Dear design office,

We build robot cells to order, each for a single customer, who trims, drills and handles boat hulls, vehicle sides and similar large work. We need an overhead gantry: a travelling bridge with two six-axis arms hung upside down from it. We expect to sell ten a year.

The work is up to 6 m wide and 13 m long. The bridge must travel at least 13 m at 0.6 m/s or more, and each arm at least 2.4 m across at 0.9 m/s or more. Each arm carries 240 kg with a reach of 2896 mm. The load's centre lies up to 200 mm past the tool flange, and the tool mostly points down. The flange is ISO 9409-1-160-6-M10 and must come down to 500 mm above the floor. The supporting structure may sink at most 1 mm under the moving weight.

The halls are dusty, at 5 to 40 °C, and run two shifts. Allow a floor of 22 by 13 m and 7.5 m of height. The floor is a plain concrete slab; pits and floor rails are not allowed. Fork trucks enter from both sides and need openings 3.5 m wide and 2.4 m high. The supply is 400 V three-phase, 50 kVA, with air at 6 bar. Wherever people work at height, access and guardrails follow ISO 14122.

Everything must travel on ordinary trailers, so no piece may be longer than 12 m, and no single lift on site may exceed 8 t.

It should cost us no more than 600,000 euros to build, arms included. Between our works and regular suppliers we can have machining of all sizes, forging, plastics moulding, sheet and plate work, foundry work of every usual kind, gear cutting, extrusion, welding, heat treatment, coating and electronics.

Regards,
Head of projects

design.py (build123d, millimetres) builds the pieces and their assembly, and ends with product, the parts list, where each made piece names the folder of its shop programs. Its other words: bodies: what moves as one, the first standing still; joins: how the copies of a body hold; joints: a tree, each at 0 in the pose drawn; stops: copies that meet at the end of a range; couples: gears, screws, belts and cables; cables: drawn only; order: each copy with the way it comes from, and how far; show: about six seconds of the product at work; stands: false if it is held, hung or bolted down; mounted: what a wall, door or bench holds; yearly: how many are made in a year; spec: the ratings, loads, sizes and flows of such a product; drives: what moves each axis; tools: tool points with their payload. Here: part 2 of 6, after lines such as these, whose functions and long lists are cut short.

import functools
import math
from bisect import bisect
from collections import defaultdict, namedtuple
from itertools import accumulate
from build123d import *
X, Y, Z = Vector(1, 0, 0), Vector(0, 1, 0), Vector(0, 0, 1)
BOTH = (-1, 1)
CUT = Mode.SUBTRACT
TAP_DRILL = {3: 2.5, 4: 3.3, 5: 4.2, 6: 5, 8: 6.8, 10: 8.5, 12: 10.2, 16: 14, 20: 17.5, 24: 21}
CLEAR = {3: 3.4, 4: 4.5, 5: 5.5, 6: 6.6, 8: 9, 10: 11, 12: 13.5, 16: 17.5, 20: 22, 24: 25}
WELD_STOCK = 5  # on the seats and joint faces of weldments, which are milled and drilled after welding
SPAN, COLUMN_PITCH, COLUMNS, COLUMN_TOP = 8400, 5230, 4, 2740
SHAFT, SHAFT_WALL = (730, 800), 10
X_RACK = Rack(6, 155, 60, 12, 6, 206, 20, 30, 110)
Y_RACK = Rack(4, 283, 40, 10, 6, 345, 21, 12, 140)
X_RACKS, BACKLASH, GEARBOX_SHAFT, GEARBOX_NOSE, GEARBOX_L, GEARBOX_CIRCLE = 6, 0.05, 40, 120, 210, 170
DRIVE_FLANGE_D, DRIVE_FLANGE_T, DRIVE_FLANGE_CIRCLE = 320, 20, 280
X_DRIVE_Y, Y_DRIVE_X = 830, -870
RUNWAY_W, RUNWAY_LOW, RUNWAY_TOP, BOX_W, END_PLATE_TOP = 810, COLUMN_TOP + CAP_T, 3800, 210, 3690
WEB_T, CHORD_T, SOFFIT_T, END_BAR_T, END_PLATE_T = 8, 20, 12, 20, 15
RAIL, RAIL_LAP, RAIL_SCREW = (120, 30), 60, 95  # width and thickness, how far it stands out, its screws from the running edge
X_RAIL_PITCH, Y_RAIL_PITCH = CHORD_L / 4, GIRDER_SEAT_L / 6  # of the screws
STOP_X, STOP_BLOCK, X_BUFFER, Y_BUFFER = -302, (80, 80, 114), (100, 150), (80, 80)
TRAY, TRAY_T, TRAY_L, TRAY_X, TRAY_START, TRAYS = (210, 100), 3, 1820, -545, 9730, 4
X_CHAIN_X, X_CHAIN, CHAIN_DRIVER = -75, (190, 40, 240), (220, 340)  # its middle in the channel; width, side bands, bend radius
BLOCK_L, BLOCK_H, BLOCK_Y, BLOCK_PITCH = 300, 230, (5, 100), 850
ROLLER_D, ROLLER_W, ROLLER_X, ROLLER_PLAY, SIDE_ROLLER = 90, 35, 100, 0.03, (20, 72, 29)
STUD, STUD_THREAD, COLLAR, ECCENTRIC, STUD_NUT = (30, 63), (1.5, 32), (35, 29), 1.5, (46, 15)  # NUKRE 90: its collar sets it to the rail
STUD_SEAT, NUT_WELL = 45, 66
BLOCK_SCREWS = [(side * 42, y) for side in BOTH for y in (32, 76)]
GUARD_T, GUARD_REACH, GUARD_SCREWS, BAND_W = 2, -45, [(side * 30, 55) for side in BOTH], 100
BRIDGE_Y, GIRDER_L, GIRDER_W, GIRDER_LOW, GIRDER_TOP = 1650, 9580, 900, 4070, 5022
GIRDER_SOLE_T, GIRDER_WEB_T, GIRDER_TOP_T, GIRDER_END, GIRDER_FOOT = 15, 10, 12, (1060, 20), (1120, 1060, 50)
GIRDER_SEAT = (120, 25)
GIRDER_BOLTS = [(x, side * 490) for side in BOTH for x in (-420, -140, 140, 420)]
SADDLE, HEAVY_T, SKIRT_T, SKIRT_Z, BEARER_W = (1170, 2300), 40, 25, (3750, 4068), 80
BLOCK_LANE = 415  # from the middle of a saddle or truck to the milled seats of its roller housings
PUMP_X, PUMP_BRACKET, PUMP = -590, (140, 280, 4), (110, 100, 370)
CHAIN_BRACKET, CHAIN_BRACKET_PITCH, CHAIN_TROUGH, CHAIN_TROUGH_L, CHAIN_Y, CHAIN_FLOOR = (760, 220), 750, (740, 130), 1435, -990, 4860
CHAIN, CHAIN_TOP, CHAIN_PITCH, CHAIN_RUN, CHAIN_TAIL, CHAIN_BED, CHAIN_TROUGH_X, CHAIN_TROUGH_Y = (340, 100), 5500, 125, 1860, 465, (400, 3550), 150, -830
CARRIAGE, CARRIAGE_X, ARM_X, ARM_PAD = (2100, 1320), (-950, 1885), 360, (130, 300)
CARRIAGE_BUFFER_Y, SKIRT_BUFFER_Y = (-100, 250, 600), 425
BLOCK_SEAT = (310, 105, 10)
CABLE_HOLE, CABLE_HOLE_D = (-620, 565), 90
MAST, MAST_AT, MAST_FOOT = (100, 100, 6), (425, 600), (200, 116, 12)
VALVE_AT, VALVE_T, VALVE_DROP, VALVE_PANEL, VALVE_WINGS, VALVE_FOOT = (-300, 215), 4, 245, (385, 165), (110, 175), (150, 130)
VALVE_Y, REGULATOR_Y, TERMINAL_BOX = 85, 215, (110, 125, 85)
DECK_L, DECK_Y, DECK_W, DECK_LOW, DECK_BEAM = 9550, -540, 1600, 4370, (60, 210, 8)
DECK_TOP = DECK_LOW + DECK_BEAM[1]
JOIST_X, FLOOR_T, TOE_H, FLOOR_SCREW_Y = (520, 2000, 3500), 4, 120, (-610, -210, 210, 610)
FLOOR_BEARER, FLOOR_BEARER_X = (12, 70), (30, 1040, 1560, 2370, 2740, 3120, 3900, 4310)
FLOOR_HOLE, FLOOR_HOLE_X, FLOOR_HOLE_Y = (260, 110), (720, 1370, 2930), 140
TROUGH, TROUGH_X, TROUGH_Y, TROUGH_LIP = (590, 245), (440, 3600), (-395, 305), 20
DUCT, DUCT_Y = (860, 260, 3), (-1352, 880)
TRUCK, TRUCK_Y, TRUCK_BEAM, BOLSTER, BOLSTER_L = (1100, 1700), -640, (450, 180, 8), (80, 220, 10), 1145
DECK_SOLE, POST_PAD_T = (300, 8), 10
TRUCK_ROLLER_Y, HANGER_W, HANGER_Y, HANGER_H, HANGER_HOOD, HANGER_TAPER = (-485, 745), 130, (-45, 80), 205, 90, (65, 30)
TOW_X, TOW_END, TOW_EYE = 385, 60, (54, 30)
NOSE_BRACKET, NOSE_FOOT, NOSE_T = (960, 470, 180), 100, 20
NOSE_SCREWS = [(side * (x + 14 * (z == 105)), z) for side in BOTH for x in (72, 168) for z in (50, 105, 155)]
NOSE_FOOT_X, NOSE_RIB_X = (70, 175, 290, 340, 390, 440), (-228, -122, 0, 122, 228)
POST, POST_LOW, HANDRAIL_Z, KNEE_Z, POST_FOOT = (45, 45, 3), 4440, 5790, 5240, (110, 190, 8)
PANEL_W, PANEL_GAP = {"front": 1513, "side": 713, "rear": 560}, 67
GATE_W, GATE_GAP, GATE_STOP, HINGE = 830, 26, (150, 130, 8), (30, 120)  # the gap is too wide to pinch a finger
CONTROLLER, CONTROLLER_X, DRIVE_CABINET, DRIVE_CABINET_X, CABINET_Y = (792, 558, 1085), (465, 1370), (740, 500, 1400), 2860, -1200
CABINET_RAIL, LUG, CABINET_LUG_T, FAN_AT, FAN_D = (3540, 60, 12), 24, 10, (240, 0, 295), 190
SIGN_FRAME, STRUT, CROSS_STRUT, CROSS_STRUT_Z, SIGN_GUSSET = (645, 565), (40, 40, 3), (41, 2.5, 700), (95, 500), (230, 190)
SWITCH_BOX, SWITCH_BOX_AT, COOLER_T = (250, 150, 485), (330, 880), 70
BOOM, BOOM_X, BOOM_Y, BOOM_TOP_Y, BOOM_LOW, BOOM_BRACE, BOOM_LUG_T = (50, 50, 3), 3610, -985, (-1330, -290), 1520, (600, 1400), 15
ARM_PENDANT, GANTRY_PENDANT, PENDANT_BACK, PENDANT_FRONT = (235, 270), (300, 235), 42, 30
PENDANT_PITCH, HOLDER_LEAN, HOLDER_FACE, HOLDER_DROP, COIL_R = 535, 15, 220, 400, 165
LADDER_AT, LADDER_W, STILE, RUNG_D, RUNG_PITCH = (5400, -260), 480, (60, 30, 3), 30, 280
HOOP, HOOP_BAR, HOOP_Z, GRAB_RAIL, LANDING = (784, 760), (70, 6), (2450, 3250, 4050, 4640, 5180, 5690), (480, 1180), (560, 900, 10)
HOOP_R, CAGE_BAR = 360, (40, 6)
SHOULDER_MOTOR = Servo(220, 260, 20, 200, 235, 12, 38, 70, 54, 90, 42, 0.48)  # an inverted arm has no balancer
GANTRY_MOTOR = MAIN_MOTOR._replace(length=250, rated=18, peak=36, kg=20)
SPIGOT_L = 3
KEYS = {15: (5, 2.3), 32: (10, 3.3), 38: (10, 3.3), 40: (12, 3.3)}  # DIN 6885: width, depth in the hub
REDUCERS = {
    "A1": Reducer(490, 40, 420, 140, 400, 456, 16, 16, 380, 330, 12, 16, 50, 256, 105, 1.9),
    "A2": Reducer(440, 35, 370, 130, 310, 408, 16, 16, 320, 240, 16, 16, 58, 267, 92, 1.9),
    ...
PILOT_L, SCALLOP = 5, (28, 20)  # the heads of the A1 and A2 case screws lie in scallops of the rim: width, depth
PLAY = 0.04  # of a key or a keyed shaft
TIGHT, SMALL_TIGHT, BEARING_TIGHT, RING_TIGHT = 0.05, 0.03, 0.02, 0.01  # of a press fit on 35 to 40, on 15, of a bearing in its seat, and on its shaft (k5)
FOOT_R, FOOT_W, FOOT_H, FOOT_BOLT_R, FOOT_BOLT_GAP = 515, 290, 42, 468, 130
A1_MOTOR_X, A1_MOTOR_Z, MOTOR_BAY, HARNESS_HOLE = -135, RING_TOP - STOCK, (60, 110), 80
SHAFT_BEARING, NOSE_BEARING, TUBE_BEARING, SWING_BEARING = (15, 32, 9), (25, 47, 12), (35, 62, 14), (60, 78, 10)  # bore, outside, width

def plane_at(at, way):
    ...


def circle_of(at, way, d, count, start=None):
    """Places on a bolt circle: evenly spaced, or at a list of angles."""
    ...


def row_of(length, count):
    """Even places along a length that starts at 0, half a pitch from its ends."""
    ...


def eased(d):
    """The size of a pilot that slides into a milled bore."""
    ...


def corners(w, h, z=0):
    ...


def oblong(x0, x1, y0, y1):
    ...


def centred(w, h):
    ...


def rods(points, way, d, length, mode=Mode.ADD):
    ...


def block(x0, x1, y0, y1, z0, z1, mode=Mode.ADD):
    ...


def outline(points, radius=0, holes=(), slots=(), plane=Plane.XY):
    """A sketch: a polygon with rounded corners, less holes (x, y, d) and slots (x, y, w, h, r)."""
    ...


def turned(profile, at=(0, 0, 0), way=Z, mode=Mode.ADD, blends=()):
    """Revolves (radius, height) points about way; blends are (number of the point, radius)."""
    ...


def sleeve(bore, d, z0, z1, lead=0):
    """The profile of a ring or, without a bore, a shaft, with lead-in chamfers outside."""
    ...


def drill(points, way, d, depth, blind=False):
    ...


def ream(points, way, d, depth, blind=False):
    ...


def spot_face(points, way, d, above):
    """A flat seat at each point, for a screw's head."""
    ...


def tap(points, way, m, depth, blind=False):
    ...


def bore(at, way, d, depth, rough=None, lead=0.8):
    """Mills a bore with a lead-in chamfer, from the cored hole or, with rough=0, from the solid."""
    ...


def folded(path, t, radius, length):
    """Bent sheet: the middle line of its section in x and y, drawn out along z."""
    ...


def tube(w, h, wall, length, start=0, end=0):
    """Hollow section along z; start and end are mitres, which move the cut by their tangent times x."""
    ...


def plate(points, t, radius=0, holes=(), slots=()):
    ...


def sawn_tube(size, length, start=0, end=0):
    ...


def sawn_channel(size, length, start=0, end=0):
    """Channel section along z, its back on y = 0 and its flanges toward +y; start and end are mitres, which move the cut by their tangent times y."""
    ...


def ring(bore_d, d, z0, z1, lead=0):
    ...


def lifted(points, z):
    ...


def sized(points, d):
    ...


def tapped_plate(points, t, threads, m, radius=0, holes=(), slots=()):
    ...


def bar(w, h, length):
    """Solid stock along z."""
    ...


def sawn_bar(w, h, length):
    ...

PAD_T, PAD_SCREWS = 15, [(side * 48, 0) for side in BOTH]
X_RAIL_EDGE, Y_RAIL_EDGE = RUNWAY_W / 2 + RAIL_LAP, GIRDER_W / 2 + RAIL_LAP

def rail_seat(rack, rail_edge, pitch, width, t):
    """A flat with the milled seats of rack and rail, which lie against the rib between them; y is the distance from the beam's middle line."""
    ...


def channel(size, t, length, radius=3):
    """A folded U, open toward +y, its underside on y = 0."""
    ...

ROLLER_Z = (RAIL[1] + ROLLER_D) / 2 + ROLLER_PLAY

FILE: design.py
def make_block_band():
    out, top = BLOCK_Y[1] + 2, BLOCK_H / 2 + 1.5 * GUARD_T
    with BuildPart() as part:
        folded([(30, top), (out, top), (out, -45)], GUARD_T, 2, BAND_W)
        rods([(v, BLOCK_H / 2, BAND_W / 2 + u) for u, v in GUARD_SCREWS], Y, CLEAR[6], 3 * GUARD_T, CUT)
    return part.part


# ======== Rack drives: the flange's face at z = 0, the pinion toward +z ========
def pinion(rack):
    m, teeth, pressure = rack.module, rack.pinion, math.radians(20)
    pitch_r, corner = m * teeth / 2, 0.3 * m  # the hob's tip radius, which leaves the root fillet
    deep = 1.25 * m - corner
    land = math.pi * m / 4 + BACKLASH / 2 - deep * math.tan(pressure) - corner / math.cos(pressure)
    root = []
    for lean in ((math.pi / 2 - pressure) * k / 4 for k in range(5)):
        x, y = deep * math.tan(lean) + corner * math.sin(lean), pitch_r - deep - corner * math.cos(lean)
        root.append((math.hypot(x, y), math.pi / teeth - math.atan2(x, y) + (deep * math.tan(lean) - land) / pitch_r))
    involute = root[-1:] + [(r, flank(m, teeth, r, BACKLASH)) for r in (root[-1][0] + (pitch_r + m - root[-1][0]) * (k / 5) ** 1.5 for k in range(1, 6))]

    def point(k, side, r, a):
        return (X * r).rotate(Axis.Z, 360 * k / teeth + side * math.degrees(a))

    with BuildPart() as part:
        with BuildSketch():
            with BuildLine():
                for k in range(teeth):
                    for side in BOTH:
                        for curve in (root, involute):
                            Spline(*[point(k, side, *p) for p in curve])
                    ThreePointArc(*[point(k, side, *involute[-1]) for side in (-1, 0, 1)])
                    Line(point(k, 1, *root[0]), point(k + 1, -1, *root[0]))
            make_face()
            Circle(GEARBOX_SHAFT / 2, mode=CUT)
        extrude(amount=rack.size - 2, dir=Z)
        key_on(GEARBOX_SHAFT, 0, rack.size, CUT)
    return part.part


def make_runway_pinion():
    return pinion(X_RACK)


def make_bridge_pinion():
    return pinion(Y_RACK)


JACKING_THREADS = circle_of((0, 0, 0), Z, DRIVE_FLANGE_CIRCLE, 4, 0)


def make_drive_flange():
    t = DRIVE_FLANGE_T
    with BuildPart() as part:
        rods([(0, 0, 0)], -Z, DRIVE_FLANGE_D, t)
        rods(circle_of((0, 0, 0), Z, DRIVE_FLANGE_CIRCLE, 8), -Z, CLEAR[12] + 1, t, CUT)  # wide, to set the backlash
        tap(JACKING_THREADS, Z, 8, t)
        bore((0, 0, 0), Z, GEARBOX_NOSE, t, GEARBOX_NOSE - 2)
        drill(circle_of((0, 0, 0), Z, GEARBOX_CIRCLE, 6), Z, CLEAR[10], t)
        spot_face(circle_of(Z * -11, Z, GEARBOX_CIRCLE, 6), Z, 18, 11)
    return part.part


def make_gearbox_case():
    top, motor = -DRIVE_FLANGE_T, GANTRY_MOTOR
    with BuildPart() as part:
        turned([(0, 85), (GEARBOX_NOSE / 2 - 2, 85), (eased(GEARBOX_NOSE) / 2, 83), (eased(GEARBOX_NOSE) / 2, top), (106, top), (106, -105), (84, -135), (84, -160), (0, -160)],
               blends=[(5, 20)])
        extrude(outline(centred(196, 196), 14, plane=Plane.XY.offset(-GEARBOX_L)), 58)
        turned([(0, 86), (25.03, 86), (25.03, -39.95), (72, -39.95), (72, -110), (25.03, -110), (25.03, 4 - GEARBOX_L), (motor.spigot / 2, 4 - GEARBOX_L),
                (motor.spigot / 2, -GEARBOX_L), (0, -GEARBOX_L)], mode=CUT)
        rods(circle_of(Z * top, Z, GEARBOX_CIRCLE, 6), -Z, 10, 22, CUT)
        rods(circle_of(Z * -GEARBOX_L, Z, motor.circle, 4), Z, motor.screw, 26, CUT)
    return part.part


def make_gearbox_output(rack):
    with BuildPart() as part:
        turned(sleeve(0, 140, -109.95, -40))
        turned(sleeve(0, 50, -50, rack.reach))
        turned(sleeve(0, GEARBOX_SHAFT + TIGHT, 0, rack.reach + rack.size - 2, 0.5))
        key_on(GEARBOX_SHAFT, rack.reach + 2, rack.reach + rack.size - 4)
        rods([Z * (rack.reach + rack.size - 2)], -Z, TAP_DRILL[16], 36, CUT)  # DIN 332 D M16, for the spindle that draws the pinion on
    return part.part


def make_gearbox_input():
    """Sun shaft, drawn from the motor's flange face."""
    with BuildPart() as part:
        turned(sleeve(0, 50, 8, GEARBOX_L - 110, 1))
        rods([(0, 0, 0)], Z, GANTRY_MOTOR.shaft + PLAY, GANTRY_MOTOR.shaft_l, CUT)
        key_on(GANTRY_MOTOR.shaft, 0, GANTRY_MOTOR.shaft_l, CUT)
    return part.part


# ======== Bridge ========
X_RAIL_Z, Y_RAIL_Z = RUNWAY_TOP + RAIL[1] / 2, GIRDER_LOW - RAIL[1] / 2
SADDLE_SEAT, CARRIAGE_TOP = X_RAIL_Z + BLOCK_H / 2, Y_RAIL_Z - BLOCK_H / 2 - BLOCK_SEAT[2]
SADDLE_LOW, SADDLE_TOP, CARRIAGE_LOW = SADDLE_SEAT - WELD_STOCK, SADDLE_SEAT + HEAVY_T, CARRIAGE_TOP - HEAVY_T
BLOCK_ROW = (-BLOCK_PITCH, 0, BLOCK_PITCH)
X_DRIVE = (X_RACK.pitch_line - X_RACK.module * X_RACK.pinion / 2, X_DRIVE_Y)
Y_DRIVE = (Y_DRIVE_X, Y_RACK.pitch_line - Y_RACK.module * Y_RACK.pinion / 2)
SADDLE_SCREWS = [(side * (X_RAIL_EDGE + v), y + u) for side in BOTH for y in BLOCK_ROW for u, v in BLOCK_SCREWS]
CARRIAGE_SCREWS = [(x + u, side * (Y_RAIL_EDGE + v)) for side in BOTH for x in BLOCK_ROW for u, v in BLOCK_SCREWS]
SADDLE_EARTH, CARRIAGE_EARTH = (0, 1080), (-760, 470)
GIRDER_SOLE_Z, BEARER_LANE = GIRDER_LOW + GIRDER_SEAT[1], GIRDER_BOLTS[-1][1] - BEARER_W / 2 - 5
BEARER_H = GIRDER_SOLE_Z - GIRDER_FOOT[2] + WELD_STOCK - SADDLE_TOP
PUMP_FOOT_SCREWS, PUMP_SCREWS = [(x, -35) for x in (25, 55)], [(-30, z) for z in (40, 190)]
PUMP_SEAT = Vector(0, 2.5 * PUMP_BRACKET[2], 2 * PUMP_BRACKET[2] - PUMP_BRACKET[1])
GIRDER_WEB_H = GIRDER_TOP - GIRDER_TOP_T - GIRDER_SOLE_Z - GIRDER_SOLE_T


def drive_seat(at, t=HEAVY_T):
    rods([(*at, HEAVY_T)], -Z, GEARBOX_NOSE + 30, t, CUT)
    tap(circle_of((*at, HEAVY_T), Z, DRIVE_FLANGE_CIRCLE, 8), Z, 12, t)


def roller_plate(w, length, radius=0):
    """The plate of a saddle or truck; the milled seats of its roller housings lie on z = 0."""
    extrude(outline(centred(w, length), radius, plane=Plane.XY.offset(-WELD_STOCK)), HEAVY_T + WELD_STOCK)
    for side in BOTH:
        block(side * BLOCK_LANE, side * w, -length, length, -WELD_STOCK, 0, CUT)


def make_saddle_plate():
    with BuildPart() as part:
        roller_plate(*SADDLE)
        drill(lifted(SADDLE_SCREWS, HEAVY_T), Z, CLEAR[16], HEAVY_T)
        drive_seat(X_DRIVE, HEAVY_T + WELD_STOCK)
        drill([(side * TOW_X, TOW_END - SADDLE[1] / 2, HEAVY_T) for side in BOTH], Z, 20.5, HEAVY_T + WELD_STOCK)
        tap([(*SADDLE_EARTH, HEAVY_T)], Z, 6, 12, blind=True)
        tap([(PUMP_X + x, SADDLE[1] / 2 + y, HEAVY_T) for x, y in PUMP_FOOT_SCREWS], Z, 8, 16, blind=True)
    return part.part


def make_saddle_skirt():
    end, high, notch = SADDLE[1] / 2, SKIRT_Z[1] - SKIRT_Z[0], SADDLE_SEAT + 5 - SKIRT_Z[0]
    lower = [p for x in BLOCK_ROW for p in ((x - 215, 0), (x - 170, notch), (x + 170, notch), (x + 215, 0))][2:-2]
    upper = [(end, notch + 35), (end - 100, notch + 35), (GIRDER_END[0] / 2, high)]
    buffers = [(side * SKIRT_BUFFER_Y, CARRIAGE_LOW + HEAVY_T / 2 - SKIRT_Z[0]) for side in BOTH]
    return tapped_plate([(-end, notch), *lower, (end, notch), *upper, *[(-x, z) for x, z in upper[::-1]]], SKIRT_T, buffers, 12, 15)


def make_saddle_bearer():
    with BuildPart() as part:
        bar(BEARER_W, BEARER_H, 960)
        tap([(0, BEARER_H / 2, 480 + x) for x, y in GIRDER_BOLTS if y > 0], Y, 20, 40, blind=True)
    return part.part


def make_striker():
    return sawn_bar(*STOP_BLOCK)


def make_chain_driver():
    w, high = CHAIN_DRIVER
    return plate(oblong(-w / 2, w / 2, -high, 0), 10, slots=[(0, 60 - high, 100, 96, 30)])


def make_pump_bracket():
    """Hangs over the saddle's rear edge, which lies at the origin; x runs to the rear."""
    w, drop, t = PUMP_BRACKET
    with BuildPart() as part:
        folded([(-60, t / 2), (2 * t, t / 2), (2 * t, -drop), (PUMP[1] + 25, -drop)], t, t, w)
        rods([(y, 0, w / 2 + x) for x, y in PUMP_FOOT_SCREWS], Y, CLEAR[8], t, CUT)
        rods([(0, 2 * t + z - drop, w / 2 + x) for x, z in PUMP_SCREWS], X, CLEAR[8], 3 * t, CUT)
    return part.part


def make_lubrication_pump():
    """Feeds rack and rollers; it stands on z = 0, its back on y = 0."""
    w, deep, high = PUMP
    with BuildPart() as part:
        extrude(outline(oblong(-w / 2, w / 2, 0, deep), 12), high - 90)
        turned([(0, 0), (44, 0), (44, high - 22), (48, high - 22), (48, high - 4), (44, high), (0, high)], Y * (deep / 2))  # cartridge and its cap
        rods([(x, 0, z) for x, z in PUMP_SCREWS], Y, 8, 16, CUT)
    return part.part


def make_girder_sole():
    return plate(centred(GIRDER_L, GIRDER_W), GIRDER_SOLE_T)


def make_girder_seat():
    return rail_seat(Y_RACK, Y_RAIL_EDGE, Y_RAIL_PITCH, *GIRDER_SEAT)


def make_girder_web():
    return plate(oblong(-GIRDER_L / 2, GIRDER_L / 2, 0, GIRDER_WEB_H), GIRDER_WEB_T)


def make_girder_top():
    return plate(centred(GIRDER_L, GIRDER_W), GIRDER_TOP_T)


def make_girder_diaphragm():
    half = GIRDER_W / 2 - GIRDER_WEB_T
    return plate(oblong(-half, half, 0, GIRDER_WEB_H), GIRDER_WEB_T, slots=[(0, GIRDER_WEB_H / 2, 600, 640, 150)])


def make_girder_end():
    return plate(oblong(-GIRDER_END[0] / 2, GIRDER_END[0] / 2, 0, GIRDER_TOP - GIRDER_LOW), GIRDER_END[1], 10)


def make_girder_foot():
    length, w, t = GIRDER_FOOT
    with BuildPart() as part:
        extrude(outline(centred(length, w), slots=[(0, 0, 880, 700, 80)]), t)
        for side in BOTH:
            block(-length, length, side * BEARER_LANE, side * w, 0, WELD_STOCK, CUT)
        drill(lifted(GIRDER_BOLTS, t), Z, CLEAR[20], t - WELD_STOCK)
    return part.part


def make_chain_bracket():
    reach, high = CHAIN_BRACKET
    return plate([(0, 0), (0, -high), (reach / 3, -high / 2), (reach, -50), (reach, 0)], WEB_T)


def make_chain_trough():
    with BuildPart() as part:
        channel(CHAIN_TROUGH, 3, CHAIN_TROUGH_L, 4)
        rods([(side * (CHAIN_Y - CHAIN_TROUGH_Y + y), 0, CHAIN_BED[0] - CHAIN_TROUGH_X) for side in BOTH for _, y in CHAIN_SCREWS], Y, CLEAR[6], 3, CUT)
    return part.part


def chain_bars(places, sides=BOTH):
    with Locations(*places):
        with Locations(*[(0, 0, side * (CHAIN[1] / 2 - 12)) for side in sides]):
            Box(62, CHAIN[0] - 10, 10)


CHAIN_LOW = CHAIN_FLOOR + 3
CHAIN_SCREWS = [(0, side * 110) for side in BOTH]


def make_chain_bed():
    """The run of an energy chain that lies in its trough, from its fixed end along +x. The links are"""
    w, high = CHAIN
    with BuildPart() as part:
        block(-40, CHAIN_BED[1], -w / 2, w / 2, 0, high)
        block(-40, CHAIN_BED[1], 22 - w / 2, w / 2 - 22, 0, high, CUT)
        block(-40, 40, -w / 2, w / 2, 0, 9)
        chain_bars([Pos(x, 0, high / 2) for x in range(CHAIN_PITCH, CHAIN_BED[1], CHAIN_PITCH)], [-1])
        rods(lifted(CHAIN_SCREWS, 0), Z, CLEAR[6], 9, CUT)
    return part.part


def make_chain_loop():
    """Its upper run and its bend, from the driver at the origin along +x."""
    w, high = CHAIN
    r = (CHAIN_TOP - CHAIN_LOW) / 2
    middle = Vector(CHAIN_RUN, 0, high - r)
    with BuildPart() as part:
        with BuildSketch(Plane.XZ):
            with BuildLine():
                run = Line((-CHAIN_TAIL, high / 2), (CHAIN_RUN, high / 2))
                JernArc(run @ 1, run % 1, r - high / 2, -126)
            trace(line_width=high)
        extrude(amount=w / 2, both=True)
        block(-CHAIN_TAIL, CHAIN_RUN + r, 22 - w / 2, w / 2 - 22, -2 * r, high, CUT)
        block(-40, 40, -w / 2, w / 2, 0, 9)
        chain_bars([Pos(k * CHAIN_PITCH, 0, high / 2) for k in range(-3, CHAIN_RUN // CHAIN_PITCH + 1) if k])
        chain_bars([Pos(middle) * Rot(0, a, 0) * Pos(0, 0, r - high / 2) for a in range(10, 120, 26)])
        rods(lifted(CHAIN_SCREWS, 0), Z, CLEAR[6], 9, CUT)
    return part.part


# ======== Carriages ========
MAST_SCREWS = corners(MAST_FOOT[0] - 40, MAST_FOOT[1] - 44)
MAST_CLIP_Y, MAST_CLIP_Z = MAST[0] / 2 + 42, (700, 1000)
VALVE_SCREWS = [(x - VALVE_WINGS[0] / 2, y - 80) for x, y, _ in corners(110, 60)]  # from the panel's front corner
UNIT_SCREWS = [(0, side * 40) for side in BOTH]
MAST_H = CHAIN_TOP - CHAIN[1] - MAST[0] / 2 - CARRIAGE_TOP - MAST_FOOT[2]
MAST_REACH = MAST_AT[1] - CHAIN_Y


def make_carriage_plate():
    t = HEAVY_T
    with BuildPart() as part:
        extrude(outline(centred(*CARRIAGE), 10, [(*CABLE_HOLE, CABLE_HOLE_D)]), t)
        drill(lifted(CARRIAGE_SCREWS, t), Z, CLEAR[16], t)
        drive_seat(Y_DRIVE)
        tap([(side * MAST_AT[0] + u, MAST_AT[1] + v, t) for side in BOTH for u, v, _ in MAST_SCREWS], Z, 12, t)
        tap([(VALVE_AT[0] + u, VALVE_AT[1] + v, 0) for u, v in VALVE_SCREWS], -Z, 8, 16, blind=True)
        tap([(*CARRIAGE_EARTH, 0)], -Z, 6, 12, blind=True)
        tap([(-CARRIAGE[0] / 2, y, t / 2) for y in CARRIAGE_BUFFER_Y], -X, 12, 24, blind=True)
    return part.part


def make_block_seat():
    length, w, t = BLOCK_SEAT
    with BuildPart() as part:
        extrude(outline(oblong(-length / 2, length / 2, 0, w), 8), t)
        drill(lifted(BLOCK_SCREWS, t), Z, CLEAR[16], t)
    return part.part


def make_edging(w, h, radius, t):
    """Rubber channel round the edge of a cable hole in a plate that lies on z = 0."""
    with BuildPart() as part:
        for grow, z0, z1, mode in ((0, 0, t, Mode.ADD), (6, -2, 0, Mode.ADD), (6, t, t + 2, Mode.ADD), (-3, -2, t + 2, CUT)):
            extrude(outline(centred(w + 2 * grow, h + 2 * grow), radius + grow, plane=Plane.XY.offset(z0)), z1 - z0, mode=mode)
    return part.part


def make_cable_bush():
    r = CABLE_HOLE_D / 2
    with BuildPart() as part:
        turned([(r - 2, -3), (r + 1, -3), (r + 1, 0), (r, 0), (r, HEAVY_T), (r + 8, HEAVY_T), (r + 8, HEAVY_T + 3), (r - 2, HEAVY_T + 3)])
    return part.part


def make_arm_pad():
    with BuildPart() as part:
        bar(*ARM_PAD, HEAVY_T)
        tap([(0, side * FOOT_BOLT_GAP / 2, HEAVY_T) for side in BOTH], Z, 24, HEAVY_T)
        ream([Z * HEAVY_T], Z, 20, HEAVY_T)
    return part.part


def make_mast_foot():
    return plate(centred(*MAST_FOOT[:2]), MAST_FOOT[2], 8, sized(MAST_SCREWS, CLEAR[12]))


def make_mast():
    with BuildPart() as part:
        tube(*MAST, MAST_H, end=45)
        tap([(MAST[0] / 2, 0, z) for z in MAST_CLIP_Z], X, 6, MAST[2])
    return part.part


def make_mast_arm():
    with BuildPart() as part:
        tube(*MAST, MAST_REACH + CHAIN[0] / 2 - 30, start=-45)
        tap([(MAST[0] / 2, 0, MAST_REACH + y) for _, y in CHAIN_SCREWS], X, 6, MAST[2])
    return part.part


def valve_seats():
    """Where valves, regulator and terminal box sit on the bracket: z out of it, y up."""
    (length, high), t = VALVE_PANEL, VALVE_T
    return [*(Plane((-t / 2, y, high / 2), -Y, -X) for y in (VALVE_Y, REGULATOR_Y)), Plane((TERMINAL_BOX[0] / 2 + 5 - VALVE_WINGS[1], length - t / 2, 62), X, -Y)]


def make_valve_bracket():
    length, high = VALVE_PANEL
    with BuildPart() as part:
        folded([(-VALVE_WINGS[0], 0), (0, 0), (0, length), (-VALVE_WINGS[1], length)], VALVE_T, VALVE_T, high)
        for seat in valve_seats():
            rods([seat.from_local_coords(p) for p in UNIT_SCREWS], -seat.z_dir, CLEAR[6], VALVE_T, CUT)
    return part.part


def make_valve_hanger():
    (w, foot), t = VALVE_FOOT, VALVE_T
    with BuildPart() as part:
        folded([(-foot, -t / 2), (-t, -t / 2), (-t, -VALVE_DROP + 100)], t, t, w)
        for edge, way in ((0, 1), (w, -1)):
            extrude(outline([(-20, edge), (-70, edge + way * 25), (-VALVE_DROP, edge + way * 25), (-VALVE_DROP, edge)], plane=Plane.YZ), -2 * t, mode=CUT)
        rods([(v, 0, (w + VALVE_WINGS[0]) / 2 + u) for u, v in VALVE_SCREWS], -Y, CLEAR[8], t, CUT)
    return part.part


def make_valve_island():
    """Four solenoid valves on a manifold. This and the next two have their backs on z = 0, and stand upright along y."""
    with BuildPart() as part:
        block(-58, 58, -52, 52, 0, 24)
        for x in (-39, -13, 13, 39):
            block(x - 11, x + 11, -45, 25, 0, 62)
            block(x - 10, x + 10, 25, 68, 26, 76)  # solenoid
            rods([(x, y, 62) for y in (-28, 0)], Z, 14, 16)  # push-in fittings
        rods(lifted(UNIT_SCREWS, 0), Z, 6, 12, CUT)
    return part.part


def make_regulator():
    with BuildPart() as part:
        block(-20, 20, -50, 50, 0, 14)
        extrude(outline(centred(64, 64), 8), 76)
        turned(sleeve(0, 40, 0, 85, 4), Z * 44, Y)  # knob
        turned(sleeve(0, 44, 70, 100, 3))  # gauge
        rods(lifted(UNIT_SCREWS, 0), Z, 6, 12, CUT)
    return part.part


def make_terminal_box():
    w, high, deep = TERMINAL_BOX
    with BuildPart() as part:
        extrude(outline(centred(w, high), 8), deep)
        extrude(outline(centred(2 * w, 2 * high), slots=[(0, 0, w - 3, high - 3, 7)], plane=Plane.XY.offset(deep - 20)), 2, mode=CUT)  # the lid's seam
        rods(corners(w - 22, high - 22, deep), -Z, 10, 6, CUT)
        rods(lifted(UNIT_SCREWS, 0), Z, 6, 12, CUT)
    return part.part


def make_filter_bowl():
    with BuildPart() as part:
        turned([(0, 32), (27, 32), (25, 122), (7, 122), (7, 140), (0, 140)], Z * 44, -Y, blends=[(2, 14)])
    return part.part


# ======== Deck and its trucks ========
HANGER_SCREWS = [(side * 48, 40) for side in BOTH]
TRUCK_SCREWS = [(side * (X_RAIL_EDGE + v), y + u) for side in BOTH for y in TRUCK_ROLLER_Y for u, v in HANGER_SCREWS]
NOSE_Y = NOSE_FOOT + 10 - TRUCK[1] / 2  # the back of the truck's nose bracket
NOSE_FOOT_SCREWS = [(side * x, NOSE_Y - 68) for side in BOTH for x in NOSE_FOOT_X]
BOOM_LUG_Y = (BOOM_TOP_Y[0] + 70, BOOM_TOP_Y[1] - 70)
BOOM_LUG_SCREWS = [(-TRUCK[0] / 2 + 35, side * 35) for side in BOTH]
POST_SCREWS = corners(POST_FOOT[0] - 30, POST_FOOT[1] - 40)


def make_truck_plate():
    with BuildPart() as part:
        roller_plate(*TRUCK, 10)
        drill(lifted(TRUCK_SCREWS, HEAVY_T), Z, CLEAR[16], HEAVY_T)
        tap(lifted(NOSE_FOOT_SCREWS, HEAVY_T), Z, 16, HEAVY_T)
        tap([(u, y - TRUCK_Y + v, HEAVY_T) for y in BOOM_LUG_Y for u, v in BOOM_LUG_SCREWS], Z, 12, HEAVY_T)
        drill([(side * TOW_X, TRUCK[1] / 2 - TOW_END, HEAVY_T) for side in BOTH], Z, 20.5, HEAVY_T + WELD_STOCK)
    return part.part


def hanger_taper():
    """The two ends of the slope on a hanger's back, as y and z."""
    (high, angle), low = HANGER_TAPER, HANGER_H - BLOCK_H / 2
    return (HANGER_Y[1], low - high), (HANGER_Y[1] - high * math.tan(math.radians(angle)), low)


def make_truck_hanger():
    """Drawn like a roller block: one roller runs on the rail under its hood, the other beneath the rail."""
    (inner, outer), top = HANGER_Y, -BLOCK_H / 2
    side = [(inner, top), (outer, top), *hanger_taper(), (BLOCK_Y[0], top + HANGER_H), (BLOCK_Y[0], top + HANGER_HOOD), (inner, top + HANGER_HOOD)]
    with BuildPart() as part:
        extrude(outline(side, plane=Plane.YZ), HANGER_W / 2, both=True)
        spot_face([(0, BLOCK_Y[0], -ROLLER_Z)], -Y, ROLLER_D + 8, BLOCK_Y[0] - inner)
        for k in BOTH:
            bore((0, BLOCK_Y[0], k * ROLLER_Z), -Y, COLLAR[0], STUD_SEAT + 0.5, 0)
        spot_face([(0, BLOCK_Y[0] + STUD_SEAT, k * ROLLER_Z) for k in BOTH], Y, NUT_WELL, outer - BLOCK_Y[0] - STUD_SEAT)
        tap(lifted(HANGER_SCREWS, top), -Z, 16, 24, blind=True)
    return part.part


def make_truck_beam():
    return sawn_tube(TRUCK_BEAM, DECK_Y + DECK_W / 2 - TRUCK_Y - NOSE_Y - NOSE_T)


def make_truck_beam_end():
    return tapped_plate(oblong(-TRUCK_BEAM[0] / 2, TRUCK_BEAM[0] / 2, 0, TRUCK_BEAM[1]), NOSE_T, NOSE_SCREWS, 16)


def make_nose_plate():
    low, top, high = NOSE_BRACKET
    half = [(low / 2, NOSE_T), (low / 2, NOSE_T + 22), (top / 2, NOSE_T + high)]
    return plate(half + [(-x, y) for x, y in half[::-1]], NOSE_T, holes=sized(NOSE_SCREWS, CLEAR[16]))


def make_nose_foot():
    return plate(oblong(-NOSE_BRACKET[0] / 2, NOSE_BRACKET[0] / 2, NOSE_Y - NOSE_FOOT, NOSE_Y), NOSE_T, holes=sized(NOSE_FOOT_SCREWS, CLEAR[16]))


def make_nose_rib():
    return plate([(0, 0), (NOSE_FOOT - NOSE_T - 10, 0), (12, NOSE_BRACKET[2] - 5), (0, NOSE_BRACKET[2] - 5)], 12)


TOW_L = BRIDGE_Y - SADDLE[1] / 2 - TRUCK_Y - TRUCK[1] / 2 + 2 * TOW_END


def make_tow_link():
    """Two rod ends in a turnbuckle with lock nuts, from the origin along y."""
    d, wide = TOW_EYE
    with BuildPart() as part:
        turned(sleeve(0, 20, 0, TOW_L), way=Y)
        for y0, y1, flats in ((62, 74, 30), (76, TOW_L - 76, 27), (TOW_L - 74, TOW_L - 62, 30)):
            with BuildSketch(Plane.XZ.offset(-y1)):
                RegularPolygon(flats / 2 - 1, 6, major_radius=False)
            extrude(amount=y1 - y0)
        for at in (Y * 0, Y * TOW_L):
            turned(sleeve(0, d, -11, 11, 3), at)
            turned(sleeve(0, 32, -wide / 2, wide / 2), at)
            turned(sleeve(0, 20.1, -wide, wide), at, mode=CUT)
    return part.part


def make_bolster():
    return sawn_channel(BOLSTER, BOLSTER_L)


def make_deck_sole():
    return plate(centred(DECK_SOLE[0], DECK_W - 2 * BOLSTER[0]), DECK_SOLE[1])


def panel_places(kind):
    """The middles of the rail panels, from the middle of their side of the deck."""
    pitch = PANEL_W[kind] + PANEL_GAP
    return {"front": [pitch * (k + 0.5) for k in range(3)], "side": [pitch / 2], "rear": [(DECK_L - PANEL_W[kind]) / 2 - PANEL_GAP]}[kind]


def post_places(kind, middles):
    return [z + side * (PANEL_W[kind] - POST[0]) / 2 for z in middles for side in BOTH]


def make_long_beam():
    return sawn_channel(DECK_BEAM, DECK_L / 2 - DECK_BEAM[0], end=45)


def make_side_beam():
    return sawn_channel(DECK_BEAM, DECK_W - 2 * DECK_BEAM[0], -45, 45)


def make_post_pad():
    """Stands between the flanges of an edge beam, behind the foot of a post."""
    return tapped_plate(centred(POST_FOOT[0], DECK_BEAM[1] - 2 * DECK_BEAM[2]), POST_PAD_T, POST_SCREWS, 8)


# The ladder's end of the deck, from its middle: a short panel, the gate, and the post that the gate shuts against
GATE_PANEL_Y = PANEL_W["rear"] / 2 - PANEL_W["side"] - PANEL_GAP / 2
GATE_Y = GATE_PANEL_Y + PANEL_W["rear"] / 2 + GATE_GAP
GATE_POST_Y = GATE_Y + GATE_W + GATE_GAP + POST[0] / 2


JOIST_L = DECK_W - 2 * DECK_BEAM[0]
TROUGH_SCREW_Y = [side * (TROUGH[0] / 2 + TROUGH_LIP) for side in BOTH]


def make_joist():
    _, high, wall = DECK_BEAM
    with BuildPart() as part:
        tube(*DECK_BEAM, JOIST_L)
        tap([(0, high / 2, JOIST_L / 2 + y) for y in FLOOR_SCREW_Y], Y, 8, wall)
        tap([(0, -high / 2, JOIST_L / 2 + y + v) for y in TROUGH_Y for v in TROUGH_SCREW_Y], -Y, 8, wall)
    return part.part


def make_floor_bearer():
    return sawn_bar(*FLOOR_BEARER, JOIST_L)


TOE_L, TOE_SCREW_Y = DECK_W - 24, (-640, -270, 270, 640)


def half_floor(entries):
    """Half the floor, with its two toe boards folded up. The tread pattern is"""
    with BuildPart() as part:
        channel((DECK_W, TOE_H), FLOOR_T, DECK_L / 2, 6)
        rods([(y, 0, x) for x in JOIST_X for y in FLOOR_SCREW_Y], Y, CLEAR[8], FLOOR_T, CUT)
        for x in entries:
            extrude(outline(centred(*FLOOR_HOLE[::-1]), 20, plane=plane_at((FLOOR_HOLE_Y, 0, x), Y)), FLOOR_T, mode=CUT)
        rods([(y, 0, DECK_L / 2 - 80) for y in TOE_SCREW_Y], Y, CLEAR[6], FLOOR_T, CUT)
    return part.part


def make_deck_floor():
    return half_floor([])


def make_cabinet_floor():
    return half_floor(FLOOR_HOLE_X)


def toe_board(end):
    """From end, across the deck, to its front."""
    length = end + TOE_L / 2
    with BuildPart() as part:
        folded([(-95, FLOOR_T / 2), (-FLOOR_T / 2, FLOOR_T / 2), (-FLOOR_T / 2, TOE_H - FLOOR_T)], FLOOR_T, 6, length)
        rods([(-80, 0, end - y) for y in TOE_SCREW_Y if y < end], Y, CLEAR[6], FLOOR_T, CUT)
    return part.part


def make_toe_board():
    return toe_board(TOE_L / 2)


def make_short_toe_board():
    return toe_board(GATE_Y - GATE_GAP)


def make_cable_trough():
    x, lip = (TROUGH[0] - TRAY_T) / 2, TROUGH[0] / 2 + TROUGH_LIP + 14
    low, top = TRAY_T / 2 - TROUGH[1], -TRAY_T / 2
    with BuildPart() as part:
        folded([(-lip, top), (-x, top), (-x, low), (x, low), (x, top), (lip, top)], TRAY_T, 4, TROUGH_X[1] - TROUGH_X[0])
        rods([(y, 0, at - TROUGH_X[0]) for at in JOIST_X for y in TROUGH_SCREW_Y], -Y, CLEAR[8], TRAY_T, CUT)
    return part.part


DUCT_STRIP_L, DUCT_STRIP_X = 1300, DUCT[0] / 2 - 25
DUCT_STRIP_SCREWS = [100 + y for y in row_of(DUCT_STRIP_L, 8)]

DUCT_WINDOW, DUCT_WINDOW_Y = (110, 110), 780


def make_cable_duct():
    t = DUCT[2]
    x, top = (DUCT[0] - t) / 2, DUCT[1] - t / 2
    with BuildPart() as part:
        folded([(36 - x, top), (-x, top), (-x, t / 2), (x, t / 2), (x, top), (x - 36, top)], t, 4, DUCT_Y[1] - DUCT_Y[0])
        for side in BOTH:
            block(side * 260, side * (260 + DUCT_WINDOW[0]), 0, t, DUCT_WINDOW_Y, DUCT_WINDOW_Y + DUCT_WINDOW[1], CUT)
        for y in TROUGH_Y:
            extrude(outline(centred(170, TROUGH[0] - 40), 20, plane=plane_at((0, 110, DECK_Y + y - DUCT_Y[0]), X)), DUCT[0], both=True, mode=CUT)
        rods([(side * DUCT_STRIP_X, 0, z) for side in BOTH for z in DUCT_STRIP_SCREWS], Y, CLEAR[6], t, CUT)
    return part.part


def make_duct_end():
    return plate(oblong(-DUCT[0] / 2, DUCT[0] / 2, 0, DUCT[1]), DUCT[2], 4)


def make_duct_strip():
    return plate(oblong(-22, 22, 100, 100 + DUCT_STRIP_L), 6, holes=[(0, y, CLEAR[6]) for y in DUCT_STRIP_SCREWS])


def make_post_foot():
    return plate(centred(*POST_FOOT[:2]), POST_FOOT[2], 5, sized(POST_SCREWS, CLEAR[8] + 1))


def make_post():
    return sawn_tube(POST, HANDRAIL_Z - POST[0] / 2 - POST_LOW, end=45)


def make_front_handrail():
    return sawn_tube(POST, PANEL_W["front"] - POST[0], -45, 45)


def make_side_handrail():
    return sawn_tube(POST, PANEL_W["side"] - POST[0], -45, 45)


def make_rear_handrail():
    return sawn_tube(POST, PANEL_W["rear"] - POST[0], -45, 45)


def make_front_knee_rail():
    return sawn_tube(POST, PANEL_W["front"] - 2 * POST[0])


def make_side_knee_rail():
    return sawn_tube(POST, PANEL_W["side"] - 2 * POST[0])


def make_rear_knee_rail():
    return sawn_tube(POST, PANEL_W["rear"] - 2 * POST[0])


GATE_H, SWITCH_X, SWITCH_SCREW_Y = HANDRAIL_Z - POST[0] / 2 - KNEE_Z, GATE_STOP[0] / 2 - 17, (-39, 39)


def make_gate_post():
    return sawn_tube(POST, HANDRAIL_Z - POST_LOW)


def make_gate_rail():
    return sawn_tube(POST, GATE_W - POST[0], -45, 45)


def make_gate_stile():
    return sawn_tube(POST, GATE_H, -45, 45)


def make_gate_stop():
    return tapped_plate(centred(*GATE_STOP[:2]), GATE_STOP[2], [(SWITCH_X, y) for y in SWITCH_SCREW_Y], 4, 12)


def make_hinge_half(lower):
    """Half a weld-on hinge, with its foot toward -x. The lower half has the pin, the upper one the spring."""
    d, length = HINGE
    with BuildPart() as part:
        rods([(0, 0, 0)], -Z, d, length / 2)
        block(-GATE_GAP / 2, 0, -d - 25, 0, -length / 2, -2)
        if lower:
            rods([(0, 0, 0)], Z, 13.9, 45)
        else:
            rods([(0, 0, 0)], -Z, 14, 46, CUT)
    return part.part


def make_gate_switch():
    return plate(centred(25, 88), 13, 3, [(0, y, CLEAR[4]) for y in SWITCH_SCREW_Y])


CABINETS = [(x, CONTROLLER) for x in CONTROLLER_X] + [(DRIVE_CABINET_X, DRIVE_CABINET)]
CABINET_LUG_X = [x + side * (size[0] / 2 + LUG) for x, size in CABINETS for side in BOTH]
CABINET_LOW = DECK_TOP + FLOOR_T + CABINET_RAIL[2]
SIGN_Y, SIGN_SCREW_X, DECK_EARTH_X = 230, (-200, 200), 2300
SIGN_BOLTS = [(side * SIGN_FRAME[0] / 2, z) for side in BOTH for z in CROSS_STRUT_Z]


def make_cabinet_rail():
    length, w, t = CABINET_RAIL
    with BuildPart() as part:
        extrude(outline(oblong(0, length, -w / 2, w / 2), holes=[(x, 0, CLEAR[8]) for x in JOIST_X]), t)
        tap([(x, 0, t) for x in CABINET_LUG_X], Z, 10, t)
        tap([(DECK_EARTH_X, 0, t)], Z, 6, t)
    return part.part


def cabinet(size):
    """A closed cabinet on a plinth with four lugs; its back, which faces the handrail, at y = 0."""
    w, deep, high = size
    extrude(outline(oblong(-w / 2, w / 2, 0, deep), 12), high)
    block(3 - w / 2, w / 2 - 3, 30, deep - 20, 20, high - 25, CUT)
    for z in (110, high - 45):  # seams of plinth and roof
        extrude(outline(oblong(-w, w, -10, deep + 10), slots=[(0, deep / 2, w - 3, deep - 8, 12)], plane=Plane.XY.offset(z)), 6, mode=CUT)
    for y in (DECK_Y + y - CABINET_Y for y in FLOOR_SCREW_Y[:2]):
        extrude(outline(oblong(-w / 2 - LUG - 18, w / 2 + LUG + 18, y - 28, y + 28), holes=[(side * (w / 2 + LUG), y, CLEAR[10]) for side in BOTH]), CABINET_LUG_T)
    block(60 - w / 2, w / 2 - 60, 15, deep - 15, 0, 12, CUT)
    block(60 - w / 2, 90 - w / 2, deep - 1, deep + 22, high / 2, high / 2 + 160)  # door handle


def make_controller():
    with BuildPart() as part:
        cabinet(CONTROLLER)
        rods([FAN_AT], Y, FAN_D, 12, CUT)
    return part.part


def make_fan_grille():
    with BuildPart() as part:
        for d in (FAN_D, 130, 70):
            turned(sleeve(d - 26 if d > 70 else 0, d, -12, 8))
        with PolarLocations(0, 4, angular_range=180):
            Box(FAN_D - 10, 7, 8)
    return part.part


def make_drive_cabinet():
    with BuildPart() as part:
        cabinet(DRIVE_CABINET)
        rods([(x, SIGN_Y, DRIVE_CABINET[2]) for x in SIGN_SCREW_X], -Z, 10, 18, CUT)
    return part.part


def make_cabinet_cooler():
    w, _, high = DRIVE_CABINET
    with BuildPart() as part:
        extrude(outline(oblong(8 - w / 2, w / 2 - 8, -COOLER_T, 0), 10, plane=Plane.XY.offset(130)), high - 165)
        block(-w, w, -COOLER_T, 3 - COOLER_T, high - 190, high - 184, CUT)  # seam of the service flap
        block(20 - w / 2, w / 2 - 45, -45, 0, high - 40, high + 40)  # air outlet
        rods([(x, -COOLER_T, high - 55) for x in (-130, 0, 130)], -Y, 14, 4)  # screw heads
    return part.part


def make_switch_box():
    """On the cabinet's side, which lies at x = 0; its door looks toward -x."""
    reach, w, high = SWITCH_BOX
    with BuildPart() as part:
        extrude(outline(oblong(-reach, 0, 0, w), 6), high)
        extrude(outline(centred(4 * w, 4 * high), slots=[(w / 2, high / 2, w - 6, high - 6, 4)], plane=Plane.YZ.offset(22 - reach)), 4, mode=CUT)  # the door's seam
        rods([(x, w / 2, 0) for x in (-60, -120, -180)], -Z, 30, 26)  # glands
    return part.part


def make_knob(d):
    """A round handle with a bar across it."""
    with BuildPart() as part:
        turned(sleeve(0, d, 0, d / 4, 2))
        block(-d / 10, d / 10, -0.4 * d, 0.4 * d, 0, d / 2)
    return part.part


def make_sign_foot():
    return plate(oblong(-SIGN_FRAME[0] / 2 - 30, SIGN_FRAME[0] / 2 + 30, -SIGN_GUSSET[0] - 25, 40), 6, 5, [(x, -35, CLEAR[10]) for x in SIGN_SCREW_X], [(0, -150, 540, 140, 20)])


def make_sign_post():
    with BuildPart() as part:
        tube(*STRUT, SIGN_FRAME[1])
        drill([(0, STRUT[1] / 2, z - 6) for z in CROSS_STRUT_Z], Y, CLEAR[8], STRUT[1])
    return part.part


def make_sign_gusset():
    reach, high = SIGN_GUSSET
    slots = [(45 + 50 * k, 25 + 40 * row, 28, 12, 5) for row in range(3) for k in range(3 - row)]
    return plate([(0, 0), (reach, 0), (reach, 20), (20, high), (0, high)], 4, slots=slots)


def make_sign_plate():
    x = SIGN_FRAME[0] / 2 + 20
    return plate(oblong(-x, x, 20, CROSS_STRUT_Z[1] + 20), 3, 5, sized(SIGN_BOLTS, CLEAR[8]))


def make_cross_strut():
    """Slotted strut channel 41 x 41 along x, its back on z = 0."""
    a, t, length = CROSS_STRUT
    with BuildPart() as part:
        extrude(outline(centred(length, a), slots=[(x - length / 2, 0, 28, 14, 6.9) for x in row_of(length, 14)]), a)
        block(-length, length, t - a / 2, a / 2 - t, t, a - t, CUT)
        block(-length, length, -11, 11, t, a, CUT)
    return part.part


def make_end_cap(plug=0):
    """Its underside on z = 0; plug is the inside of the tube that it is pushed into."""
    with BuildPart() as part:
        extrude(outline(centred(44, 44), 6), 18)
        fillet(part.edges().group_by(Axis.Z)[-1], 4)
        if plug:
            extrude(outline(centred(plug + 0.04, plug + 0.04), STRUT[2]), -15)
    return part.part


BOOM_TOP = SADDLE_SEAT - BOOM_LUG_T - BOOM[0] / 2
HOLDER_W, HOLDER_T, HOOK_L, LEDGE, HOOD = 130, 4, 90, (215, 78, 20), (90, 125, 112)
HOLDER_KNEE = -HOLDER_FACE * math.sin(math.radians(HOLDER_LEAN)), -30 - HOLDER_FACE * math.cos(math.radians(HOLDER_LEAN))
HOLDER = [(0, 25), (0, -30), HOLDER_KNEE, (HOLDER_KNEE[0], -HOLDER_DROP), (HOLDER_KNEE[0] - HOOK_L, -HOLDER_DROP), (HOLDER_KNEE[0] - HOOK_L, 45 - HOLDER_DROP)]
PENDANT_SCREWS, PENDANT_TOP = [(side * 40, 30) for side in BOTH], PENDANT_BACK + PENDANT_FRONT
# For each kind: its middle above that of the holder's face, its screen, its rows of keys as x, y and turn, and its stop button
Pendant = namedtuple("Pendant", "rise screen keys stop")
PENDANTS = {"Arm pendant": Pendant(65, (135, 180), [(-84, -12, 0), (84, -12, 0)], (62, 128)),
            "Gantry pendant": Pendant(100, (160, 120), [(-98, -12, 0), (98, -12, 0), (0, -92, 90), (0, 68, 90)], (92, 122))}


def make_boom_lug():
    return plate(oblong(BOOM_X - SPAN / 2 - 35, -TRUCK[0] / 2 + 60, -60, 60), BOOM_LUG_T, 5, sized(BOOM_LUG_SCREWS, CLEAR[12]))


def make_boom_head():
    return sawn_tube(BOOM, BOOM_TOP_Y[1] - BOOM_TOP_Y[0])


def make_boom_post():
    return sawn_tube(BOOM, BOOM_TOP - BOOM_LOW - BOOM[0])


def make_boom_brace():
    """A flat bar: the saw does not cut so steep a mitre on tube"""
    run, rise = BOOM_BRACE
    wide = BOOM[0] * math.hypot(run, rise)
    return plate([(0, -rise), (run, 0), (run - wide / rise, 0), (0, wide / run - rise)], 8)


def make_boom_bar():
    return sawn_tube(BOOM, 2 * PENDANT_PITCH + HOLDER_W + 100)


def holder_face():
    """The leaning face of a pendant's holder: z out of it, y up it."""
    a, b = (Vector(*p, HOLDER_W / 2) for p in HOLDER[1:3])
    return Plane(origin=(a + b) / 2, x_dir=Z, z_dir=Z.cross(a - b)).offset(HOLDER_T / 2)


def make_pendant_holder():
    seat = holder_face()
    with BuildPart() as part:
        folded(HOLDER, HOLDER_T, 6, HOLDER_W)
        rods([seat.from_local_coords(p) for p in PENDANT_SCREWS], -seat.z_dir, CLEAR[6], HOLDER_T, CUT)
        window = plane_at((HOLDER_KNEE[0], (HOLDER_KNEE[1] - HOLDER_DROP) / 2, HOLDER_W / 2), X)
        extrude(outline(centred(105, HOLDER_W - 30), 8, plane=window), HOLDER_T, both=True, mode=CUT)
    return part.part


def make_pendant_ledge():
    w, reach, lip = LEDGE
    with BuildPart() as part:
        folded([(0, -2), (reach, -2), (reach, lip)], 3, 3, w)
    return part.part


def make_pendant_hood():
    """Shields the stop button of a pendant that is hung up."""
    w, reach, high = HOOD
    with BuildPart() as part:
        folded([(0, 0), (0, high), (30 - reach, high), (-reach, high - 30)], 3, 3, w)
    return part.part


def pendant_shell(points, radius, z0, z1, rounded):
    with BuildPart(mode=Mode.PRIVATE) as shell:
        extrude(outline(points, radius, plane=Plane.XY.offset(z0)), z1 - z0)
        fillet(shell.edges().group_by(Axis.Z)[rounded], 10)
    add(shell.part)


def make_pendant_front(kind):
    """The arms' pendants stand upright, with a head for stop button and mode switch; the gantry's lies across, with an ear."""
    x, y = (v / 2 for v in (ARM_PENDANT if kind == "Arm pendant" else GANTRY_PENDANT))
    u, v = PENDANTS[kind].stop
    with BuildPart() as part:
        if kind == "Arm pendant":
            pendant_shell([(12 - x, -y), (x - 12, -y), (x, 0), (x - 4, y), (-40, y), (-x, y - 40)], 30, PENDANT_BACK, PENDANT_TOP, -1)
            rods([(-20, y - 24, PENDANT_TOP)], Z, 24, 12)
        else:
            pendant_shell([(25 - x, -y), (x - 45, -y), (x, -40), (x - 25, y - 12), (25 - x, y - 12), (-x, -40)], 30, PENDANT_BACK, PENDANT_TOP, -1)
            pendant_shell(oblong(-95, 20, 0, y + 15), 14, PENDANT_BACK, PENDANT_TOP - 6, -1)
        pendant_shell(oblong(u - 46, u + 46, v - 50, v + 34), 28, PENDANT_BACK, PENDANT_TOP - 2, -1)
        rods([(u, v, PENDANT_BACK)], Z, 44, PENDANT_FRONT + 2)
    return part.part


def make_pendant_back(kind):
    x, y = (v / 2 for v in (ARM_PENDANT if kind == "Arm pendant" else GANTRY_PENDANT))
    rise = PENDANTS[kind].rise
    with BuildPart() as part:
        pendant_shell(oblong(8 - x, x - 8, 10 - y, HOLDER_FACE / 2 - rise - 8), 30, 0, PENDANT_BACK, 0)
        rods([(u, v - rise, 0) for u, v in PENDANT_SCREWS], Z, 6, 14, CUT)
    return part.part


def make_key_row():
    with BuildPart() as part:
        extrude(outline(centred(22, 140), 5), 1)
        rods([(0, y - 70, 0) for y in row_of(140, 7)], Z, 15, 3)
    return part.part


def make_stop_button():
    with BuildPart() as part:
        turned([(0, 0), (11, 0), (11, 12), (19, 14), (17, 26), (0, 28)])
    return part.part


# ======== Ladder ========
LANDING_Z = DECK_TOP - LANDING[2]
STAY_L = LADDER_AT[0] - STILE[0] / 2 - (SPAN + SHAFT[0]) / 2 - PAD_T - 8


def make_ladder_foot():
    return plate(centred(220, LADDER_W + 160), 8, 10, sized(corners(160, LADDER_W + 100), CLEAR[12]))


def make_stile():
    return sawn_tube(STILE, LANDING_Z - 8)


def make_rung():
    return sawn_tube((RUNG_D, RUNG_D, 3), LADDER_W - STILE[1])


def make_landing():
    return plate(oblong(45 - LANDING[0], 45, -LANDING[1] / 2 - 10, LANDING[1] / 2 + 10), LANDING[2], 10)


def make_landing_bracket():
    return plate([(0, 0), (0, -200), (450, -30), (450, 0)], 8)


def make_grab_post():
    return sawn_tube(BOOM, GRAB_RAIL[1] - BOOM[0] / 2, end=45)


def make_grab_rail():
    return sawn_tube(BOOM, GRAB_RAIL[0] - BOOM[0], -45, 45)


def make_cage_hoop():
    y, back = HOOP[0] / 2, -STILE[0] / 2
    with BuildPart() as part:
        folded([(back, -y), (HOOP[1], -y), (HOOP[1], y), (back, y)], HOOP_BAR[1], HOOP_R, HOOP_BAR[0])
    return part.part


def make_hoop_tie():
    return sawn_bar(*HOOP_BAR, HOOP[0] + 30)


def make_cage_bar():
    return sawn_bar(*CAGE_BAR, HOOP_Z[-1] + HOOP_BAR[0] - HOOP_Z[0])


def make_ladder_stay():
    return sawn_tube((RUNG_D, RUNG_D, 3), STAY_L)


def make_stay_plate():
    return plate(centred(140, 70), 8, 5, sized(PAD_SCREWS, CLEAR[10]))


def make_column_pad():
    return tapped_plate(centred(160, 90), PAD_T, PAD_SCREWS, 10, 5)


# ======== Servo motors: flange face at z = 0, shaft along +z ========
def motor_stack(motor):
    """Where stator, brake and resolver lie in the case, each from and to."""
    return [(-a * motor.length, -b * motor.length) for a, b in ((0.6, 0.15), (0.75, 0.65), (0.95, 0.88))]


def motor_sockets(motor):
    """The mouths of the power socket and the resolver socket."""
    return [Vector(side * 0.1 * motor.square, 0.56 * motor.square, -z * motor.length) for side, z in ((-1, motor.plug), (1, motor.plug - 0.16))]


def make_motor_case(motor):
    a, length = motor.square, motor.length
    with BuildPart() as part:
        extrude(outline(centred(a, a), a / 12), -motor.flange)
        with BuildSketch():
            RegularPolygon(0.48 * a, 8, major_radius=False, rotation=22.5)
        extrude(amount=-0.86 * length)
        turned(sleeve(0, 0.7 * a, -length, -length / 2, a / 20))
        turned(sleeve(0, eased(motor.spigot), -1, SPIGOT_L, 0.5))
        rods(motor_sockets(motor), -Y, 0.17 * a, 0.14 * a)
        turned(sleeve(0, 0.8 * a, -0.75 * length, -0.1 * length), mode=CUT)
        turned(sleeve(0, 0.5 * a, -0.96 * length, -0.86 * length), mode=CUT)
        turned(sleeve(0, motor.shaft + 0.06, -0.9 * length, SPIGOT_L), mode=CUT)  # the end shields' bearings
        rods(circle_of((0, 0, 0), Z, motor.circle, 4), -Z, CLEAR[motor.screw], motor.flange, CUT)
    return part.part


def make_motor_stator(motor):
    return ring(0.5 * motor.square, 0.8 * motor.square, *motor_stack(motor)[0])


def make_motor_brake(motor):
    return ring(motor.shaft + 2, 0.8 * motor.square, *motor_stack(motor)[1])


def make_motor_resolver(motor):
    return ring(motor.shaft + 1, 0.5 * motor.square, *motor_stack(motor)[2])


def key_on(shaft, z0, z1, mode=Mode.ADD):
    """A DIN 6885 key on a shaft, or the way for it in a hub."""
    width, depth = KEYS[shaft]
    half, rise = (width / 2, depth) if mode == CUT else ((width - PLAY) / 2, depth - 0.3)
    block(0, shaft / 2 + rise, -half, half, z0, z1, mode)


def make_motor_rotor(motor):
    with BuildPart() as part:
        turned(sleeve(0, motor.shaft, -0.95 * motor.length, motor.shaft_l, 0.5))
        turned(sleeve(0, 0.5 * motor.square - 2, *motor_stack(motor)[0]))
        for z0, z1 in ((-0.16 * motor.length, -0.1 * motor.length - 0.05), (-0.875 * motor.length, -0.86 * motor.length - 0.05)):
            turned(sleeve(0, motor.shaft + 8, z0, z1))  # bearing shoulders
        key_on(motor.shaft, 12, motor.shaft_l - 4)
    return part.part


# ======== Reducers: mounting face at z = 0, output toward +z ========
INPUT_END = -12  # of the A2 reducer, whose case carries the motor


def case_screws(axis, at=(0, 0, 0), way=Z):
    return circle_of(at, way, REDUCERS[axis].circle, REDUCERS[axis].count)


def output_screws(axis, at=(0, 0, 0), way=Z):
    return circle_of(at, way, REDUCERS[axis].out_circle, REDUCERS[axis].out_count)


def bearing_seat(size):
    return size[1] - BEARING_TIGHT, size[2]


def main_bearing(axis):
    """Bore plus 6, outside and width of a reducer's two angular-contact bearings, and the heights at which they stand."""
    gear = REDUCERS[axis]
    width = gear.length // 6
    return gear.out + 0.06, (gear.out + gear.body) / 2, width, (8, gear.length - 18 - width)


def make_reducer_case(axis):
    gear = REDUCERS[axis]
    _, seat, width, heights = main_bearing(axis)
    with BuildPart() as part:
        turned(sleeve(0, gear.d, 0, gear.flange + SCALLOP[1] * (axis in ("A1", "A2")), 1))
        turned(sleeve(0, eased(gear.body), 1, gear.length - 8, 1))
        turned(sleeve(0, eased(gear.pilot), INPUT_END if axis == "A2" else -PILOT_L, 2, 0.5))
        turned(sleeve(0, gear.out + 1, 4, gear.length), mode=CUT)
        turned(sleeve(0, gear.input + 10 if axis in ("A2", "A3") else gear.out - 6, INPUT_END, 5), mode=CUT)
        for z in heights:
            turned(sleeve(0, seat, z, z + width), mode=CUT)
        turned(sleeve(0, seat, gear.length - 15, gear.length), mode=CUT)  # seat of the lip seal
        rods(case_screws(axis), Z, CLEAR[gear.screw], gear.flange, CUT)
        if axis in ("A1", "A2"):
            with BuildSketch(Plane.XY.offset(gear.flange)):
                with PolarLocations((gear.circle + SCALLOP[0]) / 2, gear.count, 180 / gear.count):
                    SlotOverall(2 * SCALLOP[0], SCALLOP[0])
            extrude(amount=SCALLOP[1], mode=CUT)
        if axis == "A2":
            rods([Z * INPUT_END], Z, SHOULDER_MOTOR.spigot, SPIGOT_L + 1, CUT)
            rods(circle_of(Z * INPUT_END, Z, SHOULDER_MOTOR.circle, 4), Z, SHOULDER_MOTOR.screw, 4 - INPUT_END, CUT)
    return part.part


def make_reducer_bearing(axis):
    bore_d, d, width, _ = main_bearing(axis)
    return ring(bore_d - 6, d, 0, width)


def make_reducer_seal(axis):
    gear = REDUCERS[axis]
    return ring(eased(gear.out), main_bearing(axis)[1], gear.length - 15, gear.length - 8)


def make_reducer_output(axis):
    """The carrier with its cycloid discs. A1, A4 and A5 are bolted through it; the others have threads."""
    gear = REDUCERS[axis]
    _, _, width, heights = main_bearing(axis)
    with BuildPart() as part:
        turned(sleeve(0, eased(gear.out), PILOT_L, gear.length, 0.5))
        for z in heights:
            turned(sleeve(gear.out - 6, gear.out + 2, z - 0.03, z + width + 0.03), mode=CUT)
        if axis == "A1":
            rods([(0, 0, 0)], Z, HARNESS_HOLE, gear.length, CUT)
            rods([(A1_MOTOR_X, 0, 20)], Z, gear.input + 0.06, gear.length, CUT)
        else:
            rods([(0, 0, 0)], Z, gear.input + 0.06, gear.length - 18, CUT)
        if axis == "A4":
            rods([(0, 0, 0)], Z, NOSE_BEARING[1] - 6, gear.length, CUT)
            rods([Z * gear.length], -Z, *bearing_seat(NOSE_BEARING), CUT)
        through = axis in ("A1", "A4", "A5")
        rods(output_screws(axis, Z * gear.length), -Z, CLEAR[gear.out_screw] if through else gear.out_screw, gear.length if through else 2.5 * gear.out_screw, CUT)
    return part.part
